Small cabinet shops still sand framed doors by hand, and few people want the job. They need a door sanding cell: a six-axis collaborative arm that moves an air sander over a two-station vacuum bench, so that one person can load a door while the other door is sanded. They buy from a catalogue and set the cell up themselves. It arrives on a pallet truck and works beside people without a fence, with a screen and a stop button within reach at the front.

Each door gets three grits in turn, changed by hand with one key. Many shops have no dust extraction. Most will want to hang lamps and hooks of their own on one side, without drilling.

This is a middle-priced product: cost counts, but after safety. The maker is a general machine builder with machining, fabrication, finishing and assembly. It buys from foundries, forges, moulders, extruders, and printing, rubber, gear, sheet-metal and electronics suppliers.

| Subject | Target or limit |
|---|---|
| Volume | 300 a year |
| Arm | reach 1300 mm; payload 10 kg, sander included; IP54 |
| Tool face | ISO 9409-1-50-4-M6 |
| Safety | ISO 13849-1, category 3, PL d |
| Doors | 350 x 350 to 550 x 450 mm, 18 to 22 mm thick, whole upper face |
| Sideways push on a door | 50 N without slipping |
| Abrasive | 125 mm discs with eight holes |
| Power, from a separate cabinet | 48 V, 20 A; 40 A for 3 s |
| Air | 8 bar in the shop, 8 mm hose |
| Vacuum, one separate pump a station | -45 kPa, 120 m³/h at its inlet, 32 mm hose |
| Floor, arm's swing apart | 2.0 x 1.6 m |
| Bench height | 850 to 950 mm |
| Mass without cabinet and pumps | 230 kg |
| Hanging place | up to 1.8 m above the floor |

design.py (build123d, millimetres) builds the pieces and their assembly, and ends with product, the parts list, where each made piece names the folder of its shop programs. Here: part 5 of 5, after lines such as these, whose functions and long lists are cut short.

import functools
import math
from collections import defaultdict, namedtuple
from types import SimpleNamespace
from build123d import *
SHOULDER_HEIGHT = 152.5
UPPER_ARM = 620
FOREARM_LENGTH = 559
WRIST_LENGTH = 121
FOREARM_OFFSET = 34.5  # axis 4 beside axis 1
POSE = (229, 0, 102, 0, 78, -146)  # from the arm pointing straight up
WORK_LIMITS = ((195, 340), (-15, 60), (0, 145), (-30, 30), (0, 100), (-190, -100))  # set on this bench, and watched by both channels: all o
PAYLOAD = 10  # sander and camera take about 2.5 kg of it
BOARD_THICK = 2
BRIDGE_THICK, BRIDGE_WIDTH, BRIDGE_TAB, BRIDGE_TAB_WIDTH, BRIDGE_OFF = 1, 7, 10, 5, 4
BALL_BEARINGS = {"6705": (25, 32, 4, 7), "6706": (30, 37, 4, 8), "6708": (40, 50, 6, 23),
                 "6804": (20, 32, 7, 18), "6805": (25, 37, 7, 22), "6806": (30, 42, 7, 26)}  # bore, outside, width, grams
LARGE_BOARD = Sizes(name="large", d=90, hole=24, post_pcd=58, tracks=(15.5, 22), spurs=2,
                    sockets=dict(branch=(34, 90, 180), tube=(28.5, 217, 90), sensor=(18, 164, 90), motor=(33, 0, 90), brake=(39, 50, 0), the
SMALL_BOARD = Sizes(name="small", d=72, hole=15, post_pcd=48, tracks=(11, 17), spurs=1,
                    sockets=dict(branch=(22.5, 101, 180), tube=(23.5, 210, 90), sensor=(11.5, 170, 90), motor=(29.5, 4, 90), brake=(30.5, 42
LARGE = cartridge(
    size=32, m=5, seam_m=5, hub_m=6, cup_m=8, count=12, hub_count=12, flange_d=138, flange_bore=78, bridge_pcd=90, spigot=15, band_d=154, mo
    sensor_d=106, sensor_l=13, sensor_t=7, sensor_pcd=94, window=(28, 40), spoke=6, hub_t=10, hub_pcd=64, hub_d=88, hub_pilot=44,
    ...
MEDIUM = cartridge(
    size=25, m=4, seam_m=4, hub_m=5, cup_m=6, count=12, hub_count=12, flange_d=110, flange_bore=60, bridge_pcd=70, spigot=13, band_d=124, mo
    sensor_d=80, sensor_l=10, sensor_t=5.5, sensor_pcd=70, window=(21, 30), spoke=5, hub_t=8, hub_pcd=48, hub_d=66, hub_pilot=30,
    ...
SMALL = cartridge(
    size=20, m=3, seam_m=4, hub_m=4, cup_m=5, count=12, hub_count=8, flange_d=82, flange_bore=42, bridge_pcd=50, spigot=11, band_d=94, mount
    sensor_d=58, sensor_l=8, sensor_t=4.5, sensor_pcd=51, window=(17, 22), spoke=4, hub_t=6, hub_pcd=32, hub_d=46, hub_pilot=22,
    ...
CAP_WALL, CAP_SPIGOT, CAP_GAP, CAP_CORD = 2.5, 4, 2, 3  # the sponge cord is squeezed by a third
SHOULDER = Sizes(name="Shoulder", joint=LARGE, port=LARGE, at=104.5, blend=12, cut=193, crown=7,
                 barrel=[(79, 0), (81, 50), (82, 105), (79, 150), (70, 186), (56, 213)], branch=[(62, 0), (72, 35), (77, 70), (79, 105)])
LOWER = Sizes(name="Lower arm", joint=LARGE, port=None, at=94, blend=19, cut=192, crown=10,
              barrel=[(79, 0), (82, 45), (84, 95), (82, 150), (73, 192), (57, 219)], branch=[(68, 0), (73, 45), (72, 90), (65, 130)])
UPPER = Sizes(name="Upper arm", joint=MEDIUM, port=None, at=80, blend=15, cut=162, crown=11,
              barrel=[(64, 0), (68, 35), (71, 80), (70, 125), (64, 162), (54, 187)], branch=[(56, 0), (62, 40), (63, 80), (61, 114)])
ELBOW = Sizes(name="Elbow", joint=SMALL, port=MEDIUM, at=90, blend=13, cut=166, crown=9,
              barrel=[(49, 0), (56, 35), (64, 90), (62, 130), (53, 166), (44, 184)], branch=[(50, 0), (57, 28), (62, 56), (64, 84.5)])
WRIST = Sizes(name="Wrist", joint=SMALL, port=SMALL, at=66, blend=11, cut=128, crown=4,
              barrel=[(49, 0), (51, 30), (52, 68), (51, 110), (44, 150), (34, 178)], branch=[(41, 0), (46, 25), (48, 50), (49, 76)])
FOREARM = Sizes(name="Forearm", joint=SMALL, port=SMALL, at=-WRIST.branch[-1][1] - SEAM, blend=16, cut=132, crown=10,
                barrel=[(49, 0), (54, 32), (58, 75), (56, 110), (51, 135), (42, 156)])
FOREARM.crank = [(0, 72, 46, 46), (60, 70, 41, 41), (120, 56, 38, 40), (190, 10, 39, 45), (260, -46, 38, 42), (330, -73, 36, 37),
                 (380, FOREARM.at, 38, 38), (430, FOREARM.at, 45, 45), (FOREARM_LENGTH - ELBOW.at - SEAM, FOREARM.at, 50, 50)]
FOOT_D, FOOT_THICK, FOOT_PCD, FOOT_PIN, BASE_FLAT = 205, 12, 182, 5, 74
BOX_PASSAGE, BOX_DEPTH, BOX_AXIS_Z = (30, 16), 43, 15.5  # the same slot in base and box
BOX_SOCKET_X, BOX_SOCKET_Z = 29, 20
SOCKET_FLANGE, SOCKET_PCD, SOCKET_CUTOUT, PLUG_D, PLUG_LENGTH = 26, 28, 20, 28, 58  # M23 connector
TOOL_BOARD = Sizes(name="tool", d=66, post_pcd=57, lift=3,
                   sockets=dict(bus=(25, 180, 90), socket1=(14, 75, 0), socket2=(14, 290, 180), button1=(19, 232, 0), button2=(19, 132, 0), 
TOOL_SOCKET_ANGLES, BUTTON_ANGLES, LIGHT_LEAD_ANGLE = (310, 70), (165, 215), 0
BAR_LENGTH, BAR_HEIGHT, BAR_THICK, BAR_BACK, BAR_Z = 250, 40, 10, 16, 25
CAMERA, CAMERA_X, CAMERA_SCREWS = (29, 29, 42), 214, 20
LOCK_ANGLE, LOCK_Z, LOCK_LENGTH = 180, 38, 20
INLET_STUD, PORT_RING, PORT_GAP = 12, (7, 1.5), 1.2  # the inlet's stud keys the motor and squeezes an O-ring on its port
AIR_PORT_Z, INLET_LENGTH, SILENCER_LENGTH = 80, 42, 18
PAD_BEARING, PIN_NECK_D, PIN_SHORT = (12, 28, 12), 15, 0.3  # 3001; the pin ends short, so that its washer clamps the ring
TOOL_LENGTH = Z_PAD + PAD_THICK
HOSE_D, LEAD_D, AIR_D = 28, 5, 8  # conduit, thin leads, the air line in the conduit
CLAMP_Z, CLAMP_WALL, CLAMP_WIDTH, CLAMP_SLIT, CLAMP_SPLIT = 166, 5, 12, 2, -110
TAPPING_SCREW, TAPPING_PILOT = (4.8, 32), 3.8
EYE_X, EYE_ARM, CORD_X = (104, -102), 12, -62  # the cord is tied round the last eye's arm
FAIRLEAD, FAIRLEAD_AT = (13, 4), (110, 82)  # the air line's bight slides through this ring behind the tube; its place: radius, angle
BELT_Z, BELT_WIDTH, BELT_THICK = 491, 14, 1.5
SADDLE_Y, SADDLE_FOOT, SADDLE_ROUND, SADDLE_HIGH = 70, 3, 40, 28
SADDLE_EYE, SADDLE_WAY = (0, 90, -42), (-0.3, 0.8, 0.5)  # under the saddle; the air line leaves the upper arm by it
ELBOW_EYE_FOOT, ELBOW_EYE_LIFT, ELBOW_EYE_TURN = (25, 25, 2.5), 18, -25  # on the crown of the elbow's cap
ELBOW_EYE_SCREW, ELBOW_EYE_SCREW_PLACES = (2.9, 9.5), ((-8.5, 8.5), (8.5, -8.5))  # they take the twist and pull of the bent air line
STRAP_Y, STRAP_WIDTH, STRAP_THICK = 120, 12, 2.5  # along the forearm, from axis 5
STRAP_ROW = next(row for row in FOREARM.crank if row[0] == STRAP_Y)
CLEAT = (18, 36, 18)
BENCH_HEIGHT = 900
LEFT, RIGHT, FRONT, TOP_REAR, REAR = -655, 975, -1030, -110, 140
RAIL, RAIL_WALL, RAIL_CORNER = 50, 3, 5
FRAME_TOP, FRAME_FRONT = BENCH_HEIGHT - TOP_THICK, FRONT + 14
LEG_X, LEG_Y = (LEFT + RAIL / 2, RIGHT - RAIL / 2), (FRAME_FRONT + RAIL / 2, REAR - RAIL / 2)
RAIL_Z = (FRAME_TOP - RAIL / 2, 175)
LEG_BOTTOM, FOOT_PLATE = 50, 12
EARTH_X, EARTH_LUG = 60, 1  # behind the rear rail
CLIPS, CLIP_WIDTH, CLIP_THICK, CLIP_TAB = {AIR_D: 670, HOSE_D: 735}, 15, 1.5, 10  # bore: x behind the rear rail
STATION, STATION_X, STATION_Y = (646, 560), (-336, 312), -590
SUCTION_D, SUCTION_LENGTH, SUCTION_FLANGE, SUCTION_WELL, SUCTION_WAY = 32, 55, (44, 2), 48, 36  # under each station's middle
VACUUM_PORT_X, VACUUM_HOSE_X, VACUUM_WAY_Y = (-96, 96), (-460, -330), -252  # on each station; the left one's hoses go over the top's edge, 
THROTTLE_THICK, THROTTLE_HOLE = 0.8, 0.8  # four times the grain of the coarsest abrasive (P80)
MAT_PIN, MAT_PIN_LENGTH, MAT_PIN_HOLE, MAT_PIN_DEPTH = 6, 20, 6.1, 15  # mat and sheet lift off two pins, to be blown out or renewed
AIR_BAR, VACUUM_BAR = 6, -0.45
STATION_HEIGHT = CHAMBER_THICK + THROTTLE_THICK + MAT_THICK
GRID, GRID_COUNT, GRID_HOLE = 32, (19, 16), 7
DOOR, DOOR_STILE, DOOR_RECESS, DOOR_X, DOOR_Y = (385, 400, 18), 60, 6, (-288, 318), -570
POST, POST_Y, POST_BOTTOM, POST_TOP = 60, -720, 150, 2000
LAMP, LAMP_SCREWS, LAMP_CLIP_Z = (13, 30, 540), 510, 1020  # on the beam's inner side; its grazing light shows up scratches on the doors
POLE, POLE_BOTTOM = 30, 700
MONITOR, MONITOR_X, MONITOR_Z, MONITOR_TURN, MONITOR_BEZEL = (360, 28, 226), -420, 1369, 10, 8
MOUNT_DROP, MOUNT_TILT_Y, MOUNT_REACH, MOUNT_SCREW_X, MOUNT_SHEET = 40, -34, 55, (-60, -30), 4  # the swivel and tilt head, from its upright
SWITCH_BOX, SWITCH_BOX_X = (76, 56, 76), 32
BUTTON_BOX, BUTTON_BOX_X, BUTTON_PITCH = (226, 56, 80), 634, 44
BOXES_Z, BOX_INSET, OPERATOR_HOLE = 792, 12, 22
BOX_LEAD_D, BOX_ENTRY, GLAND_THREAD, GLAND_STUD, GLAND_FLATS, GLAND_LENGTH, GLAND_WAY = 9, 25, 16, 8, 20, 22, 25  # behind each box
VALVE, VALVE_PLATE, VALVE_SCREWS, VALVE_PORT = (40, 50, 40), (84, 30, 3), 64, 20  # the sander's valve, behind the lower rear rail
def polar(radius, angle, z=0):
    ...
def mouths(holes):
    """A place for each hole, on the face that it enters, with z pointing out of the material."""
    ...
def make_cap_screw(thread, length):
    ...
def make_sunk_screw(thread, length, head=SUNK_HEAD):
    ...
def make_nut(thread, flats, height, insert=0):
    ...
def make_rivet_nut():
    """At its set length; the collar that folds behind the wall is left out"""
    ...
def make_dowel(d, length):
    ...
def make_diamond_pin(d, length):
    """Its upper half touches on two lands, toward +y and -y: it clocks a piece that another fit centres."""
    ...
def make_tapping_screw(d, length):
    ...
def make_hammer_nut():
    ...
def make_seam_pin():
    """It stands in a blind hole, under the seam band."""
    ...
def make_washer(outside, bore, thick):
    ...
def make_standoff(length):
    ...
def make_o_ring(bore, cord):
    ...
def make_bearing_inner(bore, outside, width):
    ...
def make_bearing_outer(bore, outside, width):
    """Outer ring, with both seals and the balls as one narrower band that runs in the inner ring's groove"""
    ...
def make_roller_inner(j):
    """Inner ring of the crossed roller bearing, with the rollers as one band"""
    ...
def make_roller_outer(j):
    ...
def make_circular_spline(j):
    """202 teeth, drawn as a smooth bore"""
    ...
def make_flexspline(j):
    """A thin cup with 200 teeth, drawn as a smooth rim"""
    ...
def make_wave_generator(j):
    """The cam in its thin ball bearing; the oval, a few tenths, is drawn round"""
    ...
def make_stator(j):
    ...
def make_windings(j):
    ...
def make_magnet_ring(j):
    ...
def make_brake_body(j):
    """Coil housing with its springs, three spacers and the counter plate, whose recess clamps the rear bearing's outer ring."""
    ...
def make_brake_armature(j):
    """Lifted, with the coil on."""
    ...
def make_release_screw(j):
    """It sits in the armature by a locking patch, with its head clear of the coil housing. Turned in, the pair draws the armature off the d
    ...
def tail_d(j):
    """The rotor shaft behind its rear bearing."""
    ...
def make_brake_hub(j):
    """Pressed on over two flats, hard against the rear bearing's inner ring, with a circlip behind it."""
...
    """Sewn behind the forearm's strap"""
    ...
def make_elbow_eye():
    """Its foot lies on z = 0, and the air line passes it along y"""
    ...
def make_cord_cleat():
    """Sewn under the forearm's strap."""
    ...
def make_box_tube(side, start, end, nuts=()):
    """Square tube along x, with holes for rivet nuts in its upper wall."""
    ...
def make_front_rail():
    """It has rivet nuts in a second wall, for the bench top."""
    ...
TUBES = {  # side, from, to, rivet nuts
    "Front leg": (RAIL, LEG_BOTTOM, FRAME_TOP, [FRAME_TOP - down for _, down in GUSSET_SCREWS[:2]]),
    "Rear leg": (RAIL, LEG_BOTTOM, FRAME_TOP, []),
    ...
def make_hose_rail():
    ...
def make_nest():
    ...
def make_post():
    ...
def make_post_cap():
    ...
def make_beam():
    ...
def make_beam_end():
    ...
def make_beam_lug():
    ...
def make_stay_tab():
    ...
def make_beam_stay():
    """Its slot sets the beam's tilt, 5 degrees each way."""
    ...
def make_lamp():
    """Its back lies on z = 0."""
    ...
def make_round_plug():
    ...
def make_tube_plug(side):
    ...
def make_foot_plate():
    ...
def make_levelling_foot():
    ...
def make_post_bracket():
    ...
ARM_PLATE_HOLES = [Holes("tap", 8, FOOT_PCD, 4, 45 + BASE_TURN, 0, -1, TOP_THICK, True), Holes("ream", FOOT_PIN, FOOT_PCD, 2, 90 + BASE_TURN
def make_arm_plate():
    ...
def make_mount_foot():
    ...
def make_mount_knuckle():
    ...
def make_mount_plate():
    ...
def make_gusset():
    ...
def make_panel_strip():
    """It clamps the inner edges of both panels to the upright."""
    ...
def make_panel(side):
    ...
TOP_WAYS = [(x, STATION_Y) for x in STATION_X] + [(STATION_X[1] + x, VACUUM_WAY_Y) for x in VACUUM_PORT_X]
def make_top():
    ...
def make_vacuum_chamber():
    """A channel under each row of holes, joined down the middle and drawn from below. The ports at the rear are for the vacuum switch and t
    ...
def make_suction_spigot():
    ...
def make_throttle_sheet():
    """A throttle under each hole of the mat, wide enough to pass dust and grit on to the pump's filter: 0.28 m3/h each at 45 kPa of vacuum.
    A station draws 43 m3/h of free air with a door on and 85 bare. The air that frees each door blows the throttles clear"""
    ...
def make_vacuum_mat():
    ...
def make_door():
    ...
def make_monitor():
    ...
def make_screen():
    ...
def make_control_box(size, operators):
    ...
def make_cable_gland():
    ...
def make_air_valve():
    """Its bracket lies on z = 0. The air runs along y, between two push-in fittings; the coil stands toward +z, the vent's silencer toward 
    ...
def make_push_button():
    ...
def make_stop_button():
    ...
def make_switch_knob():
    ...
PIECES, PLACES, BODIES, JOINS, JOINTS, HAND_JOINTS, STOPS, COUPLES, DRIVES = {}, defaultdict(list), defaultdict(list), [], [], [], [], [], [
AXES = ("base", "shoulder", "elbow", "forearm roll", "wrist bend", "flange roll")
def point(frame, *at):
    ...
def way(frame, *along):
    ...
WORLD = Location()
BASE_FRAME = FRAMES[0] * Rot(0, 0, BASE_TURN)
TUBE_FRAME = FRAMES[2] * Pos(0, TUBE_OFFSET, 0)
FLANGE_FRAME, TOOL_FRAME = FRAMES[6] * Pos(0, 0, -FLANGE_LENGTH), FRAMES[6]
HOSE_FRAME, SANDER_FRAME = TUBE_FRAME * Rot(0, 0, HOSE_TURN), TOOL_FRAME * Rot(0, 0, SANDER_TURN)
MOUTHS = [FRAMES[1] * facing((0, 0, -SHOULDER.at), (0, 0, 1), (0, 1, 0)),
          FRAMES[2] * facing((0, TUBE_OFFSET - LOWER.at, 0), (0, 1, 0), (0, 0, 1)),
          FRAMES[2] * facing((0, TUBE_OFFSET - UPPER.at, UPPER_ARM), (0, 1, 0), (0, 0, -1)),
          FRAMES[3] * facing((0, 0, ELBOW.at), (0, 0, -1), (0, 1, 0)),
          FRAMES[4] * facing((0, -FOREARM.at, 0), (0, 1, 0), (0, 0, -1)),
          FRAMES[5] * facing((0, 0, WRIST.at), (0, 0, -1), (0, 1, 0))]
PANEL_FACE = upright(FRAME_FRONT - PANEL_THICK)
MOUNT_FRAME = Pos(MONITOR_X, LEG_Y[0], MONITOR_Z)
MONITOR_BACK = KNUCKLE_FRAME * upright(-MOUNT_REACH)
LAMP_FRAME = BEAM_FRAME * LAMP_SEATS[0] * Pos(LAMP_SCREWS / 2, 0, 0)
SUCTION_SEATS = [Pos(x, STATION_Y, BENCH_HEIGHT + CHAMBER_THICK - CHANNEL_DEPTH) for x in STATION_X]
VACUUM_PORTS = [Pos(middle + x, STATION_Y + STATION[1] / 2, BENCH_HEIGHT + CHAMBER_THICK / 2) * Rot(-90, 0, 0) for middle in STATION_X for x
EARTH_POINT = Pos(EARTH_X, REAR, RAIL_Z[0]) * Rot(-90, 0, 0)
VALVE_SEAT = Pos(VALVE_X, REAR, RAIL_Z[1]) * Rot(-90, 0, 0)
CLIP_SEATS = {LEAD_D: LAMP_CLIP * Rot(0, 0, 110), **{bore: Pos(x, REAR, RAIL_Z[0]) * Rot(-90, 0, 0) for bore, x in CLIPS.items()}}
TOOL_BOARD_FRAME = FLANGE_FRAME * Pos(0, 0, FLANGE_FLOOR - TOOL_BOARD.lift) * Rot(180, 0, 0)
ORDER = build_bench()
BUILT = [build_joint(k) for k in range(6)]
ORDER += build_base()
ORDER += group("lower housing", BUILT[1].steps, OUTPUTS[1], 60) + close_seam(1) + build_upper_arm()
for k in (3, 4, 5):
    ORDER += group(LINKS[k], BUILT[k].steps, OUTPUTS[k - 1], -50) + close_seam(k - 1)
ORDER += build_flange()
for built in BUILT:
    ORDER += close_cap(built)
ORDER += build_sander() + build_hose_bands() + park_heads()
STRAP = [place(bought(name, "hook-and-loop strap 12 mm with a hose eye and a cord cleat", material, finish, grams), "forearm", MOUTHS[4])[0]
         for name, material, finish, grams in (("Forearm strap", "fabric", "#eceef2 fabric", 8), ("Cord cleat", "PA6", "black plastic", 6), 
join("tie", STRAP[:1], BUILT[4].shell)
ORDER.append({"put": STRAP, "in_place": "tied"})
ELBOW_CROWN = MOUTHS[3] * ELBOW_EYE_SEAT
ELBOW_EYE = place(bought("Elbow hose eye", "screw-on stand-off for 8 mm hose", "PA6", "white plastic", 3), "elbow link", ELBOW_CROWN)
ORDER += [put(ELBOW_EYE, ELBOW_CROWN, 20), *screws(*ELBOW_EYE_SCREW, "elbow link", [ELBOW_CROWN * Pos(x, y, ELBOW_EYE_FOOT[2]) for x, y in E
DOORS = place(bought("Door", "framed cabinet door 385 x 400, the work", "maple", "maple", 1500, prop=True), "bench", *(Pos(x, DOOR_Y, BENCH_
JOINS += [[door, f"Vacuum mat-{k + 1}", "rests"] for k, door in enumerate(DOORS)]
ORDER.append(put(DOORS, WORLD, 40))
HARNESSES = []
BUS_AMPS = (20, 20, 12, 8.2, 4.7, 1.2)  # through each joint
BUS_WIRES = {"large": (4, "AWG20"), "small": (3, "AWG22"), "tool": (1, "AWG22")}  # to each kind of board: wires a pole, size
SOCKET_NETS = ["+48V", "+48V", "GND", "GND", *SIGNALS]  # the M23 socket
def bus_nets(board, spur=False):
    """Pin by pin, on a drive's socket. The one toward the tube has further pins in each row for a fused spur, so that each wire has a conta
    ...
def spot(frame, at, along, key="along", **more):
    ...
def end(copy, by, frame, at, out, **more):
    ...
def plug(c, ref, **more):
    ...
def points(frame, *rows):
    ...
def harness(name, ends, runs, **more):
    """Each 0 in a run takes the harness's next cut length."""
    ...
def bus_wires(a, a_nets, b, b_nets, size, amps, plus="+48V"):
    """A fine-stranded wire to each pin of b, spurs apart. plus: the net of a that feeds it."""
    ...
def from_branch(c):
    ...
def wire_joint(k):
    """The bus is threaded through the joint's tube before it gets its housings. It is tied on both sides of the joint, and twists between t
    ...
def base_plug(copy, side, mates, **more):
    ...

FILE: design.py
def wire_base():
    """The socket is soldered on the bench, two wires in each 2.5 mm2 cup. The arm's bus is laid out through the base's slot;
    the two are plugged together outside, and the pair is pushed in as the box goes on."""
    face = BASE_FRAME * SOCKET_FACE
    socket = end("Base socket-1", "solder", face, (0, 0, -4), (0, 0, -1), pins={str(n + 1): point(face, *polar(5, 45 * n, -4)) for n in range(len(SOCKET_NETS))})
    harness("Base lead", {"socket": socket, "plug": base_plug("Connector box-1", 1, "Base bus.far")},
            [{"via": ["socket", 0, point(BASE_FRAME, BASE_FLAT + BOX_SOCKET_X - 6, 5, BOX_AXIS_Z + 1), "plug"], "cover": "twisted"}],
            after="Base socket-1", wires=bus_wires("socket", SOCKET_NETS, "plug", bus_nets(LARGE_BOARD), BUS_WIRES["large"][1], BUS_AMPS[0]))


def wire_upper_arm():
    low, high = BUILT[1:3]
    harness("Upper arm bus", {"low": plug(low, "J1"), "high": plug(high, "J1")},
            [{"via": ["low", 0, *from_branch(low)[::-1], *points(TUBE_FRAME, (0, 0, LOWER.reach), (0, 0, UPPER_ARM - UPPER.reach)), *from_branch(high), "high"], "cover": "twisted"}],
            after="@upper arm", wires=bus_wires("low", bus_nets(LARGE_BOARD), "high", bus_nets(LARGE_BOARD), BUS_WIRES["large"][1], BUS_AMPS[1]))


def wire_flange():
    def leads(name, copy, frame, ref, use, nets, amps):
        radius, angle, _ = TOOL_BOARD.sockets[use]
        pins = {str(n + 1): point(frame, *polar(0.3 * len(nets), 360 * n / len(nets))) for n in range(len(nets))}
        harness(name, {"unit": end(copy, "lead", frame, (0, 0, 0), (0, 0, -1), pins=pins), "board": {"board": "Tool board-1", "ref": ref, "keyed": "by its length", "fitted_in_place": True}},
                [["unit", 0, point(TOOL_BOARD_FRAME, *polar(radius + 3, angle, BOARD_THICK + 14)), "board"]], after="Light ring-1",
                wires=[[net, f"unit.{n}", f"board.{n}", f"AWG28 {colour} silicone", amps] for n, (net, colour) in enumerate(zip(nets, "white brown green yellow grey pink blue red".split()), 1)])

    for n, (socket, button) in enumerate(zip(TOOL_SOCKET_ANGLES, BUTTON_ANGLES)):
        nets = "IN{0} OUT{0} OUT{1} OUT{2} TOOL{3} IN{2} IN{1} GND".format(*range(3 * n + 1, 3 * n + 4), n + 1).split()
        leads(f"Tool socket {n + 1}", f"Tool socket-{n + 1}", FLANGE_FRAME * flange_port(socket) * Pos(0, 0, -7), f"J{n + 2}", f"socket{n + 1}", nets, 0.5)
        leads(f"Teach button {n + 1}", f"Teach button-{n + 1}", FLANGE_FRAME * flange_port(button) * Pos(0, 0, -7), f"J{n + 4}", f"button{n + 1}", [f"BUTTON{n + 1}", "GND"], 0.01)
    leads("Light ring", "Light ring-1", FLANGE_FRAME * mouths(LIGHT_LEAD._replace(across=band_bore(SMALL)))[0], "J6", "light", ["+24V", "LIGHT"], 0.05)  # three ways, so that no button's plug fits


def wire_outside():
    """The lines that are strapped to the arm, and those of the bench. They end under the bench, on their way to the cabinet.

    Outside the arm, the air line alone crosses its joints: axes 1 and 2 in a conduit whose slack hangs behind the bench,
    axis 3 in a loop behind the elbow, axis 4 in a long bight that slides through the clamp's fairlead, axes 5 and 6 in a loop under the forearm."""
    def below(x, y, rail=RAIL_Z[0]):
        return end(None, "open", WORLD, (x, y, max(rail - 130, LEG_BOTTOM)), (0, 0, 1), fitted_in_place=True)

    def line(name, kind, d, first, last, runs, holds=None, **more):
        harness(name, {"a": first, "b": last}, runs, holds=holds or {}, cables=[{"kind": kind, "d": d, "from": "a", "to": "b", **more}])

    def on_rail(bore):
        return spot(CLIP_SEATS[bore], (CLIP_TAB + bore / 2, 0, bore / 2 + CLIP_THICK), (0, 1, 0), by=f"Hose clip {bore}-1")

    arm, side, bar = MOUTHS[4], HOSE_FRAME, TOOL_FRAME * BAR_FACE
    camera, port = bar * Pos(CAMERA_X, 0, BAR_THICK + CAMERA[1] / 2), FLANGE_FRAME * flange_port(TOOL_SOCKET_ANGLES[1])
    line("Camera lead", "M8 sensor cable, black", LEAD_D, end("Tool socket-2", "M8 8", port, (0, 0, 7), (0, 0, 1)), end("Camera-1", "mould", camera, (0, CAMERA[2] / 2 + 14, 0), (0, 1, 0)),
         [["a", 0, *points(bar, (52, 48, 66), (82, 25, 50), (100, 4, 20)), "bar", 0, *points(bar, (CAMERA_X - 50, 30, 20), (CAMERA_X - 25, 70, 22)), "b"]],
         {"bar": spot(bar, (130, 0, BAR_THICK + LEAD_D / 2 + 0.2), (1, 0, 0), tie="Camera bar-1")}, amps=0.2)
    outlet, inlet = (end("Air valve-1", "fitting", VALVE_SEAT, (0, sign * (VALVE[1] / 2 + VALVE_PORT), VALVE[2] / 2), (0, sign, 0)) for sign in (-1, 1))
    line("Air supply", "PA hose 8x6, white", AIR_D, inlet, below(*inlet["at"]), [["a", 0, "b"]])
    coil = end("Air valve-1", "mould", VALVE_SEAT, (0, 15, VALVE[2] + 15), (0, 1, 0))
    line("Valve lead", "control cable, grey", LEAD_D, coil, below(*coil["at"]), [["a", 0, "b"]], amps=0.1)
    holds = {"riser": on_rail(AIR_D), "rail": on_rail(HOSE_D), "in": spot(side, (EYE_X[0], 0, CLAMP_Z), (0, 0, 1), by="Hose guide-1"),
             "top": spot(side, (0, SADDLE_Y, BELT_Z), (-1, 0, 0), by="Hose saddle-1"), "out": spot(side, (EYE_X[1], 0, CLAMP_Z), (0, 0, -1), by="Lower hose band inner half-1"),
             "saddle": spot(side * Pos(0, 0, BELT_Z), SADDLE_EYE, Vector(SADDLE_WAY).normalized(), by="Hose saddle-1"), "elbow": spot(ELBOW_CROWN, (0, 0, ELBOW_EYE_LIFT), (0, 1, 0), by=ELBOW_EYE[0]),
             "strap": spot(arm * air_eye().location, (0, 0, 0), (0, 0, 1), by="Hose eye-1")}
    line("Air line", "PA hose 8x6, white", AIR_D, outlet, end("Air inlet-1", "fitting", SANDER_FRAME * INLET, (0, 0, INLET_LENGTH), (0, 0, 1)),
         [["a", 0, "riser", 0, [720, 150, 905], "rail"],
          {"via": ["rail", 0, [765, 165, 650], [745, 200, 350], [620, 230, 200], [470, 230, 300], [390, 200, 620], [355, 172, 860], [340, 80, 960], "in", 0,
                   *points(side, (106, 50, 380), (78, 65, 462)), "top", 0, *points(side, (-72, 60, 460), (-104, 40, 370)), "out"], "cover": "conduit 21"},
          ["out", 0, *points(side, (-88, 20, 120), (-55, 55, 126), (-24, 64, 175), (-5, 56, 300), (8, 58, 400)), "saddle", 0, *points(side, (-25, 165, 485), (-45, 240, 560), (-25, 240, 630)), "elbow", 0,
           *points(side, (8, 195, 570), (-5, 170, 380), *(polar(*FAIRLEAD_AT, CLAMP_Z + z) for z in (50, 0, -50)), (18, 123, 20), (0, 175, -110), (-80, 258, -120), (-190, 230, -70)),
           *points(arm, (360, 165, -130), (230, 70, -70), (100, 80, -10)), "strap", 0, *points(arm, (-5, 250, -115), (0, 378, -160), (120, 448, -160), (245, 375, -125), (272, 225, -90)), "b"]], holds)

    socket = BASE_FRAME * SOCKET_FACE
    line("Robot cable", "hybrid robot cable, screened, black", 11, end("Base socket-1", "M23 8", socket, (0, 0, 8 + PLUG_LENGTH), (0, 0, 1), drawn="Base plug-1"), below(225, REAR + 50), [["a", 0, [205, REAR + 10, 905], "b"]], amps=BUS_AMPS[0])
    holds = {name: spot(WORLD, (LEFT - POLE / 2, LEG_Y[0] + POLE / 2 + 2.7, z), (0, 0, -1), tie="Monitor pole-1") for name, z in (("high", MONITOR_Z - 160), ("low", BENCH_HEIGHT + 50))}
    holds["arm"] = spot(MOUNT_FRAME, (-110, 0, -MOUNT_DROP - POLE - 2.7), (-1, 0, 0), tie="Monitor arm-1")
    line("Monitor lead", "USB-C cable, black", 5, end("Monitor-1", "mould", MONITOR_BACK, (30, -95, 0), (0, 0, -1)), below(LEFT - POLE / 2, LEG_Y[0] + POLE / 2 + 3),
         [["a", 0, point(MOUNT_FRAME, -10, 30, -100), "arm", 0, "high", 0, "low", 0, "b"]], holds, amps=1.5)
    behind = on_rail(LEAD_D)["at"][1]
    line("Lamp lead", "control cable, black", LEAD_D, end("Lamp-1", "mould", LAMP_FRAME, (0, -LAMP[1] / 2, LAMP[0] / 2), (0, -1, 0)), below(RIGHT + POST + 45, behind),
         [["a", 0, [910, behind + 25, 955], "post", 0, "b"]], {"post": on_rail(LEAD_D)}, amps=0.4)
    for n, (name, kind, x, amps) in enumerate((("Switch box", "mains cable, grey", SWITCH_BOX_X, 6), ("Button box", "control cable, grey", BUTTON_BOX_X, 0.5)), 1):
        line(f"{name} lead", kind, BOX_LEAD_D, end(f"{name}-1", "screw", PANEL_FACE, (x, BOXES_Z, BOX_ENTRY), (0, 0, -1), fitted_in_place=True), below(x, FRAME_FRONT + 90), [["a", 0, "gland", 0, "b"]],
             {"gland": spot(PANEL_FACE, (x, BOXES_Z, 6 - GLAND_LENGTH), (0, 0, -1), by=f"Cable gland-{n}")}, amps=amps)
    earth = next(f"Screw M6x16-{k}" for k, at in enumerate(PLACES["Screw M6x16"], 1) if (at.position - EARTH_POINT.position).length < 2 * EARTH_LUG)
    harness("Bench earth", {"a": end(earth, "ring M6", EARTH_POINT, (0, 0, 0), (0, 1, 0), row=[0, 1, 0]), "b": below(EARTH_X, REAR + 5)}, [["a", 0, "b"]], wires=[["PE", "a.1", "b.1", "4 mm2 green-yellow"]])
    ways = [([x, TOP_REAR, BENCH_HEIGHT + 12], below(x, 0)) for x in VACUUM_HOSE_X] + [([x, y + 4, FRAME_TOP], below(x - 40, y + 10)) for x, y in TOP_WAYS[2:]]
    for n, (port, (past, last)) in enumerate(zip(VACUUM_PORTS, ways), 1):
        line(f"Vacuum hose {n}", "PU hose 10x7, blue", 10, end(f"Vacuum fitting-{n}", "fitting", port, (0, 0, 22), (0, 0, 1)), last, [["a", 0, past, "b"]])


def cords():
    """An elastic cord from the forearm's cleat to the hose clamp keeps the air line's bight out of the elbow's crook. Its sleeved spare end is curled over the forearm.

    It is latex in a loose braid, 430 long when slack, and stretches to three times that; with the arm straight it is 900 long"""
    arm, (_, middle, high, _) = MOUTHS[4], STRAP_ROW
    start, far = point(arm, high + CLEAT[0] - 2, STRAP_Y, middle), point(HOSE_FRAME, CORD_X, -EYE_ARM / 2 - 1, CLAMP_Z + CLAMP_WIDTH / 2 - 1)
    taut = list((Vector(far) - Vector(start)).normalized())
    curl = (((high + 9, STRAP_Y + 30, middle), (0, 1, 0)), ((34, 235, 42), (-0.5, 0.8, -0.2)), ((0, 268, 20), (-1, 0.2, -0.3)), ((-38, 240, 10), (-0.4, -0.9, 0)), ((-42, 180, 5), (0, -0.9, -0.4)))
    return [{"d": 3, "finish": "black fabric", "through": [["forearm", start, taut], ["upper arm", far, taut]]},
            {"d": 6, "finish": "black fabric", "through": [["forearm", point(arm, *at), way(arm, *along)] for at, along in curl]}]


CUT_LENGTHS = {  # free lengths, run by run
    "Base motor": [27, 40, 75], "Base brake": [60], "Base bus": [45, 36, 216, 135, 85],
    "Shoulder motor": [27, 40, 75], "Shoulder brake": [60], "Shoulder bus": [45, 36, 216, 150, 85],
    "Elbow motor": [35, 36, 70], "Elbow brake": [65], "Elbow bus": [45, 36, 190, 100, 75],
    "Forearm roll motor": [26, 60, 55], "Forearm roll brake": [50], "Forearm roll bus": [40, 32, 156, 560, 65],
    "Wrist bend motor": [26, 60, 55], "Wrist bend brake": [50], "Wrist bend bus": [40, 32, 156, 115, 65],
    "Flange roll motor": [26, 60, 55], "Flange roll brake": [50], "Flange roll bus": [40, 32, 156, 65, 65],
    "Upper arm bus": [775], "Tool socket 1": [30], "Tool socket 2": [27], "Teach button 1": [31], "Teach button 2": [25], "Light ring": [45],
    "Camera lead": [160, 155], "Air line": [665, 140, 1950, 400, 395, 475, 420, 1815, 1000], "Robot cable": [345], "Monitor lead": [215, 190, 260, 225], "Lamp lead": [205, 310],
    "Base lead": [55], "Air supply": [82], "Valve lead": [115], "Switch box lead": [39, 120], "Button box lead": [39, 120], "Bench earth": [125],
    "Vacuum hose 1": [425], "Vacuum hose 2": [450], "Vacuum hose 3": [210], "Vacuum hose 4": [210]}
for k in range(6):
    wire_joint(k)
wire_base()
wire_upper_arm()
wire_flange()
wire_outside()


# ================================================================ at work
def pad_at(x, y, lift, roll=0, turn=0):
    reach = math.sqrt(x * x + y * y - FOREARM_OFFSET ** 2)
    rise = STATION_HEIGHT + DOOR[2] + lift + TOOL_LENGTH + WRIST_LENGTH - SHOULDER_HEIGHT
    elbow = math.acos((reach ** 2 + rise ** 2 - UPPER_ARM ** 2 - FOREARM_LENGTH ** 2) / (2 * UPPER_ARM * FOREARM_LENGTH))
    shoulder = math.atan2(reach, rise) - math.atan2(FOREARM_LENGTH * math.sin(elbow), UPPER_ARM + FOREARM_LENGTH * math.cos(elbow))
    swing = (math.atan2(y, x) - math.atan2(FOREARM_OFFSET, reach)) % math.tau
    values = (*map(math.degrees, (swing, shoulder, elbow)), roll, 180 - math.degrees(shoulder + elbow), POSE[5] + turn)
    assert all(low <= value <= high for value, (low, high) in zip(values, WORK_LIMITS))
    return {axis: round(value - drawn, 2) for axis, value, drawn in zip(AXES, values, POSE)}


def sanding_show():
    x, y = DOOR[0] / 2 - DOOR_STILE / 2, DOOR[1] / 2 - DOOR_STILE / 2
    lap = [(DOOR_X[1] + u * x, DOOR_Y + v * y) for u, v in ((-1, -1), (0, -1), (1, -1), (1, 0), (1, 1), (0, 1), (-1, 1), (-1, 0), (-1, -1))]
    return [{"move": pad_at(*lap[0], 120, turn=20), "seconds": 1.2}, {"move": pad_at(*lap[0], 0.5, turn=20), "seconds": 0.6},
            *({"move": {**pad_at(*spot, 0.5, turn=20), "sander": 720 * k, "pad": -675 * k}, "seconds": 0.4, "steady": True} for k, spot in enumerate(lap[1:], 1)),
            {"move": pad_at(*lap[0], 260, roll=20, turn=-40), "seconds": 1}, {"move": dict.fromkeys(AXES, 0), "seconds": 1.2}]


def air_flows():
    """Compressed air into the sander's motor, and what each station draws through a corner hole of its mat."""
    inlet = SANDER_FRAME * INLET
    x, y = (GRID * (count - 1) / 2 for count in GRID_COUNT)
    return [{"of": "air", "bar": AIR_BAR, "in": point(inlet, 0, 0, INLET_LENGTH - 5), "out": point(inlet, 0, 0, -INLET_STUD - PORT_GAP - 1), "bore": 5},
            *({"of": "air", "bar": VACUUM_BAR, "in": [middle - x, STATION_Y - y, BENCH_HEIGHT + STATION_HEIGHT - 1], "out": point(seat, 0, 0, 4 - SUCTION_LENGTH), "bore": THROTTLE_HOLE}
              for middle, seat in zip(STATION_X, SUCTION_SEATS))]


def pin_holes(holes):
    """The arm goes on any bench: the pin holes of both are reamed in a jig, to a close position."""
    return {"features": [{"at": point(at, 0, 0, -holes.depth / 2), "d": FOOT_PIN, "size": "H7", "position": 0.04} for at in mouths(holes)]}


def copies(name, piece):
    return [at * piece for at in PLACES[name]]


if __name__ == "__main__":
    assembly = Compound(children=[
        *copies("Front leg", make_box_tube(*TUBES["Front leg"])),  # Front leg
        *copies("Rear leg", make_box_tube(*TUBES["Rear leg"])),  # Rear leg
        *copies("Front rail", make_front_rail()),  # Front rail
        *copies("Low front rail", make_box_tube(*TUBES["Low front rail"])),  # Low front rail
        *copies("Rear rail", make_box_tube(*TUBES["Rear rail"])),  # Rear rail
        *copies("Low rear rail", make_box_tube(*TUBES["Low rear rail"])),  # Low rear rail
        *copies("Long rail", make_box_tube(*TUBES["Long rail"])),  # Long rail
        *copies("Side rail", make_box_tube(*TUBES["Side rail"])),  # Side rail
        *copies("Low side rail", make_box_tube(*TUBES["Low side rail"])),  # Low side rail
        *copies("Cross rail", make_box_tube(*TUBES["Cross rail"])),  # Cross rail
        *copies("Hose rail", make_hose_rail()),  # Hose rail
        *copies("Nest rail", make_box_tube(*TUBES["Nest rail"])),  # Nest rail
        *copies("Nest", make_nest()),  # Nest
        *copies("Countersunk screw M6x25", make_sunk_screw(6, 25)),  # Countersunk screw M6x25
        *copies("Upright", make_box_tube(*TUBES["Upright"])),  # Upright
        *copies("Post", make_post()),  # Post
        *copies("Hammer nut M6", make_hammer_nut()),  # Hammer nut M6
        *copies("Post cap", make_post_cap()),  # Post cap
        *copies("Light beam", make_beam()),  # Light beam
        *copies("Beam end", make_beam_end()),  # Beam end
        *copies("Beam lug", make_beam_lug()),  # Beam lug
        *copies("Stay tab", make_stay_tab()),  # Stay tab
        *copies("Beam stay", make_beam_stay()),  # Beam stay
        *copies("Lamp", make_lamp()),  # Lamp
        *copies("Screw M6x10", make_cap_screw(6, 10)),  # Screw M6x10
        *copies("Monitor pole", make_box_tube(*TUBES["Monitor pole"])),  # Monitor pole
        *copies("Monitor arm", make_box_tube(*TUBES["Monitor arm"])),  # Monitor arm
        *copies("Foot plate", make_foot_plate()),  # Foot plate
        *copies("Post bracket", make_post_bracket()),  # Post bracket

        *copies("Arm plate", make_arm_plate()),  # Arm plate
        *copies("Monitor mount foot", make_mount_foot()),  # Monitor mount foot
        *copies("Monitor mount knuckle", make_mount_knuckle()),  # Monitor mount knuckle
        *copies("Monitor mount plate", make_mount_plate()),  # Monitor mount plate
        *copies("Levelling foot", make_levelling_foot()),  # Levelling foot
        *copies("Lock nut M12", make_nut(12, 18, 6)),  # Lock nut M12
        *copies("Rivet nut M6", make_rivet_nut()),  # Rivet nut M6
        *copies("Tube plug 50", make_tube_plug(RAIL)),  # Tube plug 50
        *copies("Tube plug 30", make_tube_plug(POLE)),  # Tube plug 30
        *copies("Tube plug 25", make_round_plug()),  # Tube plug 25
        *copies("Screw M6x16", make_cap_screw(6, 16)),  # Screw M6x16
        *copies("Hose clip 5", make_hose_clip(LEAD_D)),  # Hose clip 5
        *copies("Hose clip 8", make_hose_clip(AIR_D)),  # Hose clip 8
        *copies("Hose clip 28", make_hose_clip(HOSE_D)),  # Hose clip 28
        *copies("Air valve", make_air_valve()),  # Air valve
        *copies("Bench top", make_top()),  # Bench top
        *copies("Countersunk screw M6x30", make_sunk_screw(6, 30)),  # Countersunk screw M6x30
        *copies("Left panel", make_panel(0)),  # Left panel
        *copies("Right panel", make_panel(1)),  # Right panel
        *copies("Gusset", make_gusset()),  # Gusset
        *copies("Panel strip", make_panel_strip()),  # Panel strip
        *copies("Screw M6x25", make_cap_screw(6, 25)),  # Screw M6x25
        *copies("Vacuum chamber", make_vacuum_chamber()),  # Vacuum chamber
        *copies("Dowel 6x20", make_dowel(MAT_PIN, MAT_PIN_LENGTH)),  # Dowel 6x20
        *copies("Throttle sheet", make_throttle_sheet()),  # Throttle sheet
        *copies("Vacuum mat", make_vacuum_mat()),  # Vacuum mat
        *copies("Vacuum fitting", make_fitting(22, 7, 9)),  # Vacuum fitting
        *copies("Suction spigot", make_suction_spigot()),  # Suction spigot
        *copies("Wood screw 4x30", make_sunk_screw(4, 30, head=2)),  # Wood screw 4x30
        *copies("Monitor", make_monitor()),  # Monitor
        *copies("Monitor screen", make_screen()),  # Monitor screen
        *copies("Screw M4x10", make_cap_screw(4, 10)),  # Screw M4x10
        *copies("Switch knob", make_switch_knob()),  # Switch knob
        *copies("Push button", make_push_button()),  # Push button
        *copies("Stop button", make_stop_button()),  # Stop button
        *copies("Switch box", make_control_box(SWITCH_BOX, 1)),  # Switch box
        *copies("Screw M4x16", make_cap_screw(4, 16)),  # Screw M4x16
        *copies("Cable gland", make_cable_gland()),  # Cable gland
        *copies("Button box", make_control_box(BUTTON_BOX, 4)),  # Button box
        *copies("Shoulder housing", make_housing(SHOULDER)),  # Shoulder housing
        *copies("Gear housing 32", make_gear_housing(LARGE)),  # Gear housing 32
        *copies("Bearing housing 32", make_bearing_housing(LARGE)),  # Bearing housing 32
        *copies("End shield 32", make_end_shield(LARGE)),  # End shield 32
        *copies("Motor housing 32", make_motor_housing(LARGE)),  # Motor housing 32
        *copies("Rotor shaft 32", make_rotor_shaft(LARGE)),  # Rotor shaft 32
        *copies("Output hub 32", make_output_hub(LARGE)),  # Output hub 32
        *copies("Torque sensor 32", make_torque_sensor(LARGE)),  # Torque sensor 32
        *copies("Output flange 32", make_output_flange(LARGE)),  # Output flange 32
        *copies("Cable tube 32", make_cable_tube(LARGE)),  # Cable tube 32
        *copies("Cable bridge 32", make_cable_bridge(LARGE.bridge_pcd)),  # Cable bridge 32
        *copies("Drive board large", make_drive_board(LARGE_BOARD)),  # Drive board large
        *copies("Tie bridge large", make_cable_bridge(LARGE_BOARD.post_pcd)),  # Tie bridge large
        *copies("Heat plate", make_heat_plate()),  # Heat plate
        *copies("Heat pad", make_heat_pad()),  # Heat pad
        *copies("Circular spline 32", make_circular_spline(LARGE)),  # Circular spline 32
        *copies("Flexspline 32", make_flexspline(LARGE)),  # Flexspline 32
        *copies("Wave generator 32", make_wave_generator(LARGE)),  # Wave generator 32
        *copies("Output bearing 32 outer ring", make_roller_outer(LARGE)),  # Output bearing 32 outer ring
        *copies("Output bearing 32 inner ring", make_roller_inner(LARGE)),  # Output bearing 32 inner ring
        *copies("Inner shim 32", make_shim(LARGE, 0)),  # Inner shim 32
        *copies("Outer shim 32", make_shim(LARGE, 1)),  # Outer shim 32
        *copies("Rear shim 32", make_shim(LARGE, 2)),  # Rear shim 32
        *copies("Stator 32", make_stator(LARGE)),  # Stator 32
        *copies("Windings 32", make_windings(LARGE)),  # Windings 32
        *copies("Magnet ring 32", make_magnet_ring(LARGE)),  # Magnet ring 32
        *copies("Brake body 32", make_brake_body(LARGE)),  # Brake body 32
        *copies("Brake armature 32", make_brake_armature(LARGE)),  # Brake armature 32
        *copies("Brake release screw 32", make_release_screw(LARGE)),  # Brake release screw 32
        *copies("Brake disc 32", make_brake_disc(LARGE)),  # Brake disc 32
        *copies("Brake hub 32", make_brake_hub(LARGE)),  # Brake hub 32
        *copies("Circlip 29", make_circlip(tail_d(LARGE))),  # Circlip 29
        *copies("Bearing 6806 inner ring", make_bearing_inner(*BALL_BEARINGS["6806"][:3])),  # Bearing 6806 inner ring
        *copies("Bearing 6806 outer ring", make_bearing_outer(*BALL_BEARINGS["6806"][:3])),  # Bearing 6806 outer ring
        *copies("Bearing 6708 inner ring", make_bearing_inner(*BALL_BEARINGS["6708"][:3])),  # Bearing 6708 inner ring
        *copies("Bearing 6708 outer ring", make_bearing_outer(*BALL_BEARINGS["6708"][:3])),  # Bearing 6708 outer ring
        *copies("Bearing 6706 inner ring", make_bearing_inner(*BALL_BEARINGS["6706"][:3])),  # Bearing 6706 inner ring
        *copies("Bearing 6706 outer ring", make_bearing_outer(*BALL_BEARINGS["6706"][:3])),  # Bearing 6706 outer ring
        *copies("Wave washer 32", make_wave_washer(LARGE)),  # Wave washer 32
        *copies("Lead grommet 32", make_lead_grommet(LARGE)),  # Lead grommet 32
        *copies("Shaft seal 32", make_shaft_seal(LARGE)),  # Shaft seal 32
        *copies("Seam seal 32", make_seam_seal(LARGE)),  # Seam seal 32
        *copies("Tail bush 32", make_tail_bush(LARGE)),  # Tail bush 32
        *copies("Motor encoder ring 32", make_motor_encoder_ring(LARGE)),  # Motor encoder ring 32
        *copies("Output encoder ring 32", make_output_encoder_ring(LARGE)),  # Output encoder ring 32
        *copies("Encoder head", make_encoder_head()),  # Encoder head
        *copies("Gauge foil 32", make_gauge_foil(LARGE)),  # Gauge foil 32
        *copies("Dowel 3x6", make_dowel(3, 6)),  # Dowel 3x6
        *copies("Seam pin", make_seam_pin()),  # Seam pin
        *copies("Pillar washer", make_washer(9, 3.2, BRIDGE_THICK)),  # Pillar washer
        *copies("Standoff M3x12", make_standoff(12)),  # Standoff M3x12
        *copies("Screw M5x16", make_cap_screw(5, 16)),  # Screw M5x16
        *copies("Standoff M3x20", make_standoff(20)),  # Standoff M3x20
        *copies("Screw M3x6", make_cap_screw(3, 6)),  # Screw M3x6
        *copies("Screw M5x40", make_cap_screw(5, 40)),  # Screw M5x40
        *copies("Standoff M3x15", make_standoff(15)),  # Standoff M3x15
        *copies("Screw M4x35", make_cap_screw(4, 35)),  # Screw M4x35
        *copies("Screw M3x12", make_cap_screw(3, 12)),  # Screw M3x12
        *copies("Standoff M3x45", make_standoff(45)),  # Standoff M3x45
        *copies("Standoff M3x40", make_standoff(40)),  # Standoff M3x40
        *copies("Screw M3x10", make_cap_screw(3, 10)),  # Screw M3x10
        *copies("Screw M3x25", make_cap_screw(3, 25)),  # Screw M3x25
        *copies("Screw M8x16", make_cap_screw(8, 16)),  # Screw M8x16
        *copies("Screw M5x30", make_cap_screw(5, 30)),  # Screw M5x30
        *copies("Lower arm housing", make_housing(LOWER)),  # Lower arm housing
        *copies("Upper arm housing", make_housing(UPPER)),  # Upper arm housing
        *copies("Gear housing 25", make_gear_housing(MEDIUM)),  # Gear housing 25
        *copies("Bearing housing 25", make_bearing_housing(MEDIUM)),  # Bearing housing 25
        *copies("End shield 25", make_end_shield(MEDIUM)),  # End shield 25
        *copies("Motor housing 25", make_motor_housing(MEDIUM)),  # Motor housing 25
        *copies("Rotor shaft 25", make_rotor_shaft(MEDIUM)),  # Rotor shaft 25
        *copies("Output hub 25", make_output_hub(MEDIUM)),  # Output hub 25
        *copies("Torque sensor 25", make_torque_sensor(MEDIUM)),  # Torque sensor 25
        *copies("Output flange 25", make_output_flange(MEDIUM)),  # Output flange 25
        *copies("Cable tube 25", make_cable_tube(MEDIUM)),  # Cable tube 25
        *copies("Cable bridge 25", make_cable_bridge(MEDIUM.bridge_pcd)),  # Cable bridge 25
        *copies("Circular spline 25", make_circular_spline(MEDIUM)),  # Circular spline 25
        *copies("Flexspline 25", make_flexspline(MEDIUM)),  # Flexspline 25
        *copies("Wave generator 25", make_wave_generator(MEDIUM)),  # Wave generator 25
        *copies("Output bearing 25 outer ring", make_roller_outer(MEDIUM)),  # Output bearing 25 outer ring
        *copies("Output bearing 25 inner ring", make_roller_inner(MEDIUM)),  # Output bearing 25 inner ring
        *copies("Inner shim 25", make_shim(MEDIUM, 0)),  # Inner shim 25
        *copies("Outer shim 25", make_shim(MEDIUM, 1)),  # Outer shim 25
        *copies("Rear shim 25", make_shim(MEDIUM, 2)),  # Rear shim 25
        *copies("Stator 25", make_stator(MEDIUM)),  # Stator 25
        *copies("Windings 25", make_windings(MEDIUM)),  # Windings 25
        *copies("Magnet ring 25", make_magnet_ring(MEDIUM)),  # Magnet ring 25
        *copies("Brake body 25", make_brake_body(MEDIUM)),  # Brake body 25
        *copies("Brake armature 25", make_brake_armature(MEDIUM)),  # Brake armature 25
        *copies("Brake release screw 25", make_release_screw(MEDIUM)),  # Brake release screw 25
        *copies("Brake disc 25", make_brake_disc(MEDIUM)),  # Brake disc 25
        *copies("Brake hub 25", make_brake_hub(MEDIUM)),  # Brake hub 25
        *copies("Circlip 24", make_circlip(tail_d(MEDIUM))),  # Circlip 24
        *copies("Bearing 6805 inner ring", make_bearing_inner(*BALL_BEARINGS["6805"][:3])),  # Bearing 6805 inner ring
        *copies("Bearing 6805 outer ring", make_bearing_outer(*BALL_BEARINGS["6805"][:3])),  # Bearing 6805 outer ring
        *copies("Bearing 6705 inner ring", make_bearing_inner(*BALL_BEARINGS["6705"][:3])),  # Bearing 6705 inner ring
        *copies("Bearing 6705 outer ring", make_bearing_outer(*BALL_BEARINGS["6705"][:3])),  # Bearing 6705 outer ring
        *copies("Wave washer 25", make_wave_washer(MEDIUM)),  # Wave washer 25
        *copies("Lead grommet 25", make_lead_grommet(MEDIUM)),  # Lead grommet 25
        *copies("Shaft seal 25", make_shaft_seal(MEDIUM)),  # Shaft seal 25
        *copies("Seam seal 25", make_seam_seal(MEDIUM)),  # Seam seal 25
        *copies("Tail bush 25", make_tail_bush(MEDIUM)),  # Tail bush 25
        *copies("Motor encoder ring 25", make_motor_encoder_ring(MEDIUM)),  # Motor encoder ring 25
        *copies("Output encoder ring 25", make_output_encoder_ring(MEDIUM)),  # Output encoder ring 25
        *copies("Gauge foil 25", make_gauge_foil(MEDIUM)),  # Gauge foil 25
        *copies("Screw M3x20", make_cap_screw(3, 20)),  # Screw M3x20
        *copies("Screw M5x20", make_cap_screw(5, 20)),  # Screw M5x20
        *copies("Screw M6x12", make_cap_screw(6, 12)),  # Screw M6x12
        *copies("Screw M4x25", make_cap_screw(4, 25)),  # Screw M4x25
        *copies("Standoff M3x25", make_standoff(25)),  # Standoff M3x25
        *copies("Elbow housing", make_housing(ELBOW)),  # Elbow housing
        *copies("Gear housing 20", make_gear_housing(SMALL)),  # Gear housing 20
        *copies("Bearing housing 20", make_bearing_housing(SMALL)),  # Bearing housing 20
        *copies("End shield 20", make_end_shield(SMALL)),  # End shield 20
        *copies("Motor housing 20", make_motor_housing(SMALL)),  # Motor housing 20
        *copies("Rotor shaft 20", make_rotor_shaft(SMALL)),  # Rotor shaft 20
        *copies("Output hub 20", make_output_hub(SMALL)),  # Output hub 20
        *copies("Torque sensor 20", make_torque_sensor(SMALL)),  # Torque sensor 20
        *copies("Output flange 20", make_output_flange(SMALL)),  # Output flange 20
        *copies("Cable tube 20", make_cable_tube(SMALL)),  # Cable tube 20
        *copies("Cable bridge 20", make_cable_bridge(SMALL.bridge_pcd)),  # Cable bridge 20
        *copies("Drive board small", make_drive_board(SMALL_BOARD)),  # Drive board small
        *copies("Tie bridge small", make_cable_bridge(SMALL_BOARD.post_pcd)),  # Tie bridge small
        *copies("Circular spline 20", make_circular_spline(SMALL)),  # Circular spline 20
        *copies("Flexspline 20", make_flexspline(SMALL)),  # Flexspline 20
        *copies("Wave generator 20", make_wave_generator(SMALL)),  # Wave generator 20
        *copies("Output bearing 20 outer ring", make_roller_outer(SMALL)),  # Output bearing 20 outer ring
        *copies("Output bearing 20 inner ring", make_roller_inner(SMALL)),  # Output bearing 20 inner ring
        *copies("Inner shim 20", make_shim(SMALL, 0)),  # Inner shim 20
        *copies("Outer shim 20", make_shim(SMALL, 1)),  # Outer shim 20
        *copies("Rear shim 20", make_shim(SMALL, 2)),  # Rear shim 20
        *copies("Stator 20", make_stator(SMALL)),  # Stator 20
        *copies("Windings 20", make_windings(SMALL)),  # Windings 20
        *copies("Magnet ring 20", make_magnet_ring(SMALL)),  # Magnet ring 20
        *copies("Brake body 20", make_brake_body(SMALL)),  # Brake body 20
        *copies("Brake armature 20", make_brake_armature(SMALL)),  # Brake armature 20
        *copies("Brake release screw 20", make_release_screw(SMALL)),  # Brake release screw 20
        *copies("Brake disc 20", make_brake_disc(SMALL)),  # Brake disc 20
        *copies("Brake hub 20", make_brake_hub(SMALL)),  # Brake hub 20
        *copies("Circlip 19", make_circlip(tail_d(SMALL))),  # Circlip 19
        *copies("Bearing 6804 inner ring", make_bearing_inner(*BALL_BEARINGS["6804"][:3])),  # Bearing 6804 inner ring
        *copies("Bearing 6804 outer ring", make_bearing_outer(*BALL_BEARINGS["6804"][:3])),  # Bearing 6804 outer ring
        *copies("Wave washer 20", make_wave_washer(SMALL)),  # Wave washer 20
        *copies("Lead grommet 20", make_lead_grommet(SMALL)),  # Lead grommet 20
        *copies("Shaft seal 20", make_shaft_seal(SMALL)),  # Shaft seal 20
        *copies("Seam seal 20", make_seam_seal(SMALL)),  # Seam seal 20
        *copies("Tail bush 20", make_tail_bush(SMALL)),  # Tail bush 20
        *copies("Motor encoder ring 20", make_motor_encoder_ring(SMALL)),  # Motor encoder ring 20
        *copies("Output encoder ring 20", make_output_encoder_ring(SMALL)),  # Output encoder ring 20
        *copies("Gauge foil 20", make_gauge_foil(SMALL)),  # Gauge foil 20
        *copies("Screw M2.5x8", make_cap_screw(2.5, 8)),  # Screw M2.5x8
        *copies("Screw M2.5x10", make_cap_screw(2.5, 10)),  # Screw M2.5x10
        *copies("Screw M3x16", make_cap_screw(3, 16)),  # Screw M3x16
        *copies("Screw M3x8", make_cap_screw(3, 8)),  # Screw M3x8
        *copies("Screw M5x10", make_cap_screw(5, 10)),  # Screw M5x10
        *copies("Forearm housing", make_housing(FOREARM)),  # Forearm housing
        *copies("Wrist housing", make_housing(WRIST)),  # Wrist housing
        *copies("Dowel 5x20", make_dowel(5, 20)),  # Dowel 5x20
        *copies("Diamond pin 5x20", make_diamond_pin(5, 20)),  # Diamond pin 5x20
        *copies("Base socket", make_base_socket()),  # Base socket
        *copies("Base plug", make_base_plug()),  # Base plug
        *copies("Base", make_base()),  # Base
        *copies("Screw M8x25", make_cap_screw(8, 25)),  # Screw M8x25
        *copies("Connector box", make_connector_box()),  # Connector box
        *copies("Box seal", make_box_seal()),  # Box seal
        *copies("Screw M4x55", make_cap_screw(4, 55)),  # Screw M4x55
        *copies("Countersunk screw M5x16", make_sunk_screw(5, 16)),  # Countersunk screw M5x16
        *copies("Seam band 32", make_seam_band(LARGE)),  # Seam band 32
        *copies("Arm tube", make_arm_tube()),  # Arm tube
        *copies("Countersunk screw M4x12", make_sunk_screw(4, 12)),  # Countersunk screw M4x12
        *copies("Countersunk screw M4x16", make_sunk_screw(4, 16)),  # Countersunk screw M4x16
        *copies("Seam band 25", make_seam_band(MEDIUM)),  # Seam band 25
        *copies("Seam band 20", make_seam_band(SMALL)),  # Seam band 20
        *copies("Tool flange", make_tool_flange()),  # Tool flange
        *copies("Board spacer", make_board_spacer()),  # Board spacer
        *copies("Tool board", make_tool_board()),  # Tool board
        *copies("Tool socket", make_tool_socket()),  # Tool socket
        *copies("Teach button", make_teach_button()),  # Teach button
        *copies("Light ring", make_light_ring()),  # Light ring
        *copies("Cap seal 124", make_o_ring(cap_seat(SHOULDER), CAP_CORD)),  # Cap seal 124
        *copies("Shoulder cap", make_cap(SHOULDER)),  # Shoulder cap
        *copies("Cap plug", make_cap_plug()),  # Cap plug
        *copies("Cap seal 136", make_o_ring(cap_seat(LOWER), CAP_CORD)),  # Cap seal 136
        *copies("Lower arm cap", make_cap(LOWER)),  # Lower arm cap
        *copies("Cap seal 119", make_o_ring(cap_seat(UPPER), CAP_CORD)),  # Cap seal 119
        *copies("Upper arm cap", make_cap(UPPER)),  # Upper arm cap
        *copies("Cap seal 96", make_o_ring(cap_seat(ELBOW), CAP_CORD)),  # Cap seal 96
        *copies("Elbow cap", make_cap(ELBOW)),  # Elbow cap
        *copies("Cap seal 95", make_o_ring(cap_seat(FOREARM), CAP_CORD)),  # Cap seal 95
        *copies("Forearm cap", make_cap(FOREARM)),  # Forearm cap
        *copies("Cap seal 90", make_o_ring(cap_seat(WRIST), CAP_CORD)),  # Cap seal 90
        *copies("Wrist cap", make_cap(WRIST)),  # Wrist cap
        *copies("Tool adapter", make_tool_adapter()),  # Tool adapter
        *copies("Diamond pin 6x12", make_diamond_pin(6, 12)),  # Diamond pin 6x12
        *copies("Coupling stud", make_coupling_stud()),  # Coupling stud
        *copies("Screw M8x20", make_cap_screw(8, LOCK_LENGTH)),  # Screw M8x20
        *copies("Sander housing", make_sander_housing()),  # Sander housing
        *copies("Coarse sander housing", make_sander_housing()),  # Coarse sander housing
        *copies("Fine sander housing", make_sander_housing()),  # Fine sander housing
        *copies("Air motor", make_air_motor()),  # Air motor
        *copies("Air motor spindle", make_air_spindle()),  # Air motor spindle
        *copies("Counterweight", make_counterweight()),  # Counterweight
        *copies("Pad carrier", make_pad_carrier()),  # Pad carrier
        *copies("Pad bearing inner ring", make_bearing_inner(*PAD_BEARING)),  # Pad bearing inner ring
        *copies("Pad bearing outer ring", make_bearing_outer(*PAD_BEARING)),  # Pad bearing outer ring
        *copies("Port seal", make_o_ring(*PORT_RING)),  # Port seal
        *copies("Air inlet", make_fitting(INLET_LENGTH, 6, INLET_STUD)),  # Air inlet
        *copies("Exhaust block", make_exhaust_block()),  # Exhaust block
        *copies("Gallery plug", make_fitting(5, 0)),  # Gallery plug
        *copies("Silencer", make_fitting(SILENCER_LENGTH, 6.5)),  # Silencer
        *copies("Screw M6x45", make_cap_screw(6, 45)),  # Screw M6x45
        *copies("Screw M6x35", make_cap_screw(6, 35)),  # Screw M6x35
        *copies("Dust skirt", make_dust_skirt()),  # Dust skirt
        *copies("Coarse dust skirt", make_dust_skirt()),  # Coarse dust skirt
        *copies("Fine dust skirt", make_dust_skirt()),  # Fine dust skirt
        *copies("Dust fan", make_dust_fan()),  # Dust fan
        *copies("Fan shroud", make_fan_shroud()),  # Fan shroud
        *copies("Dust box", make_dust_box()),  # Dust box
        *copies("Countersunk screw M3x8", make_sunk_screw(3, 8)),  # Countersunk screw M3x8
        *copies("Countersunk screw M4x35", make_sunk_screw(4, 35)),  # Countersunk screw M4x35
        *copies("Pin washer", make_washer(15, 5.3, 1)),  # Pin washer
        *copies("Screw M5x8", make_cap_screw(5, 8)),  # Screw M5x8
        *copies("Pad spacer", make_pad_spacer()),  # Pad spacer
        *copies("Sanding pad", make_pad()),  # Sanding pad
        *copies("Screw M4x12", make_cap_screw(4, 12)),  # Screw M4x12
        *copies("Camera bar", make_camera_bar()),  # Camera bar
        *copies("Screw M6x20", make_cap_screw(6, 20)),  # Screw M6x20
        *copies("Camera", make_camera()),  # Camera
        *copies("Hose saddle", make_hose_saddle()),  # Hose saddle
        *copies("Elbow hose eye", make_elbow_eye()),  # Elbow hose eye
        *copies("Tapping screw 2.9x9.5", make_tapping_screw(*ELBOW_EYE_SCREW)),  # Tapping screw 2.9x9.5
        *copies("Hose strap", make_hose_strap()),  # Hose strap
        *copies("Strap buckle", make_buckle()),  # Strap buckle
        *copies("Hose guide", make_hose_guide()),  # Hose guide
        *copies("Screw M5x25", make_cap_screw(5, 25)),  # Screw M5x25
        *copies("Tapping screw 4.8x32", make_tapping_screw(*TAPPING_SCREW)),  # Tapping screw 4.8x32
        *copies("Lock nut M5", make_nut(5, 8, 4.7, insert=1.5)),  # Lock nut M5
        *copies("Lower hose band outer half", make_hose_band(1)),  # Lower hose band outer half
        *copies("Lower hose band inner half", make_hose_band(-1)),  # Lower hose band inner half
        *copies("Forearm strap", make_forearm_strap()),  # Forearm strap
        *copies("Hose eye", make_air_eye()),  # Hose eye
        *copies("Cord cleat", make_cord_cleat()),  # Cord cleat
        *copies("Door", make_door()),  # Door
    ])

    product = {
        "name": "Six-axis collaborative sanding arm with a two-station bench",
        "yearly": 300,
        "pieces": PIECES,
        "bodies": BODIES,
        "joins": JOINS,
        "joints": JOINTS + HAND_JOINTS,
        "stops": STOPS,
        "couples": COUPLES,
        "drives": DRIVES,
        "tools": [{"on": "Tool flange-1", "at": point(TOOL_FRAME, 0, 0, 0), "payload_kg": PAYLOAD}],
        "tolerances": {"Base": pin_holes(foot_pins()), "Arm plate": pin_holes(ARM_PLATE_HOLES[1])},
        "harnesses": HARNESSES,
        "cables": cords(),
        "order": ORDER,
        "show": sanding_show(),
        # 33.5 kg of arm; sander and camera 2.5 kg and the steel bench with all on it 155 kg are estimates
        "spec": {"grams": 33500 + 2500 + 155000, "volts": 48, "ip": 54, "mates": [["Tool flange-1", "PCD 50"]], "flows": air_flows()},
    }
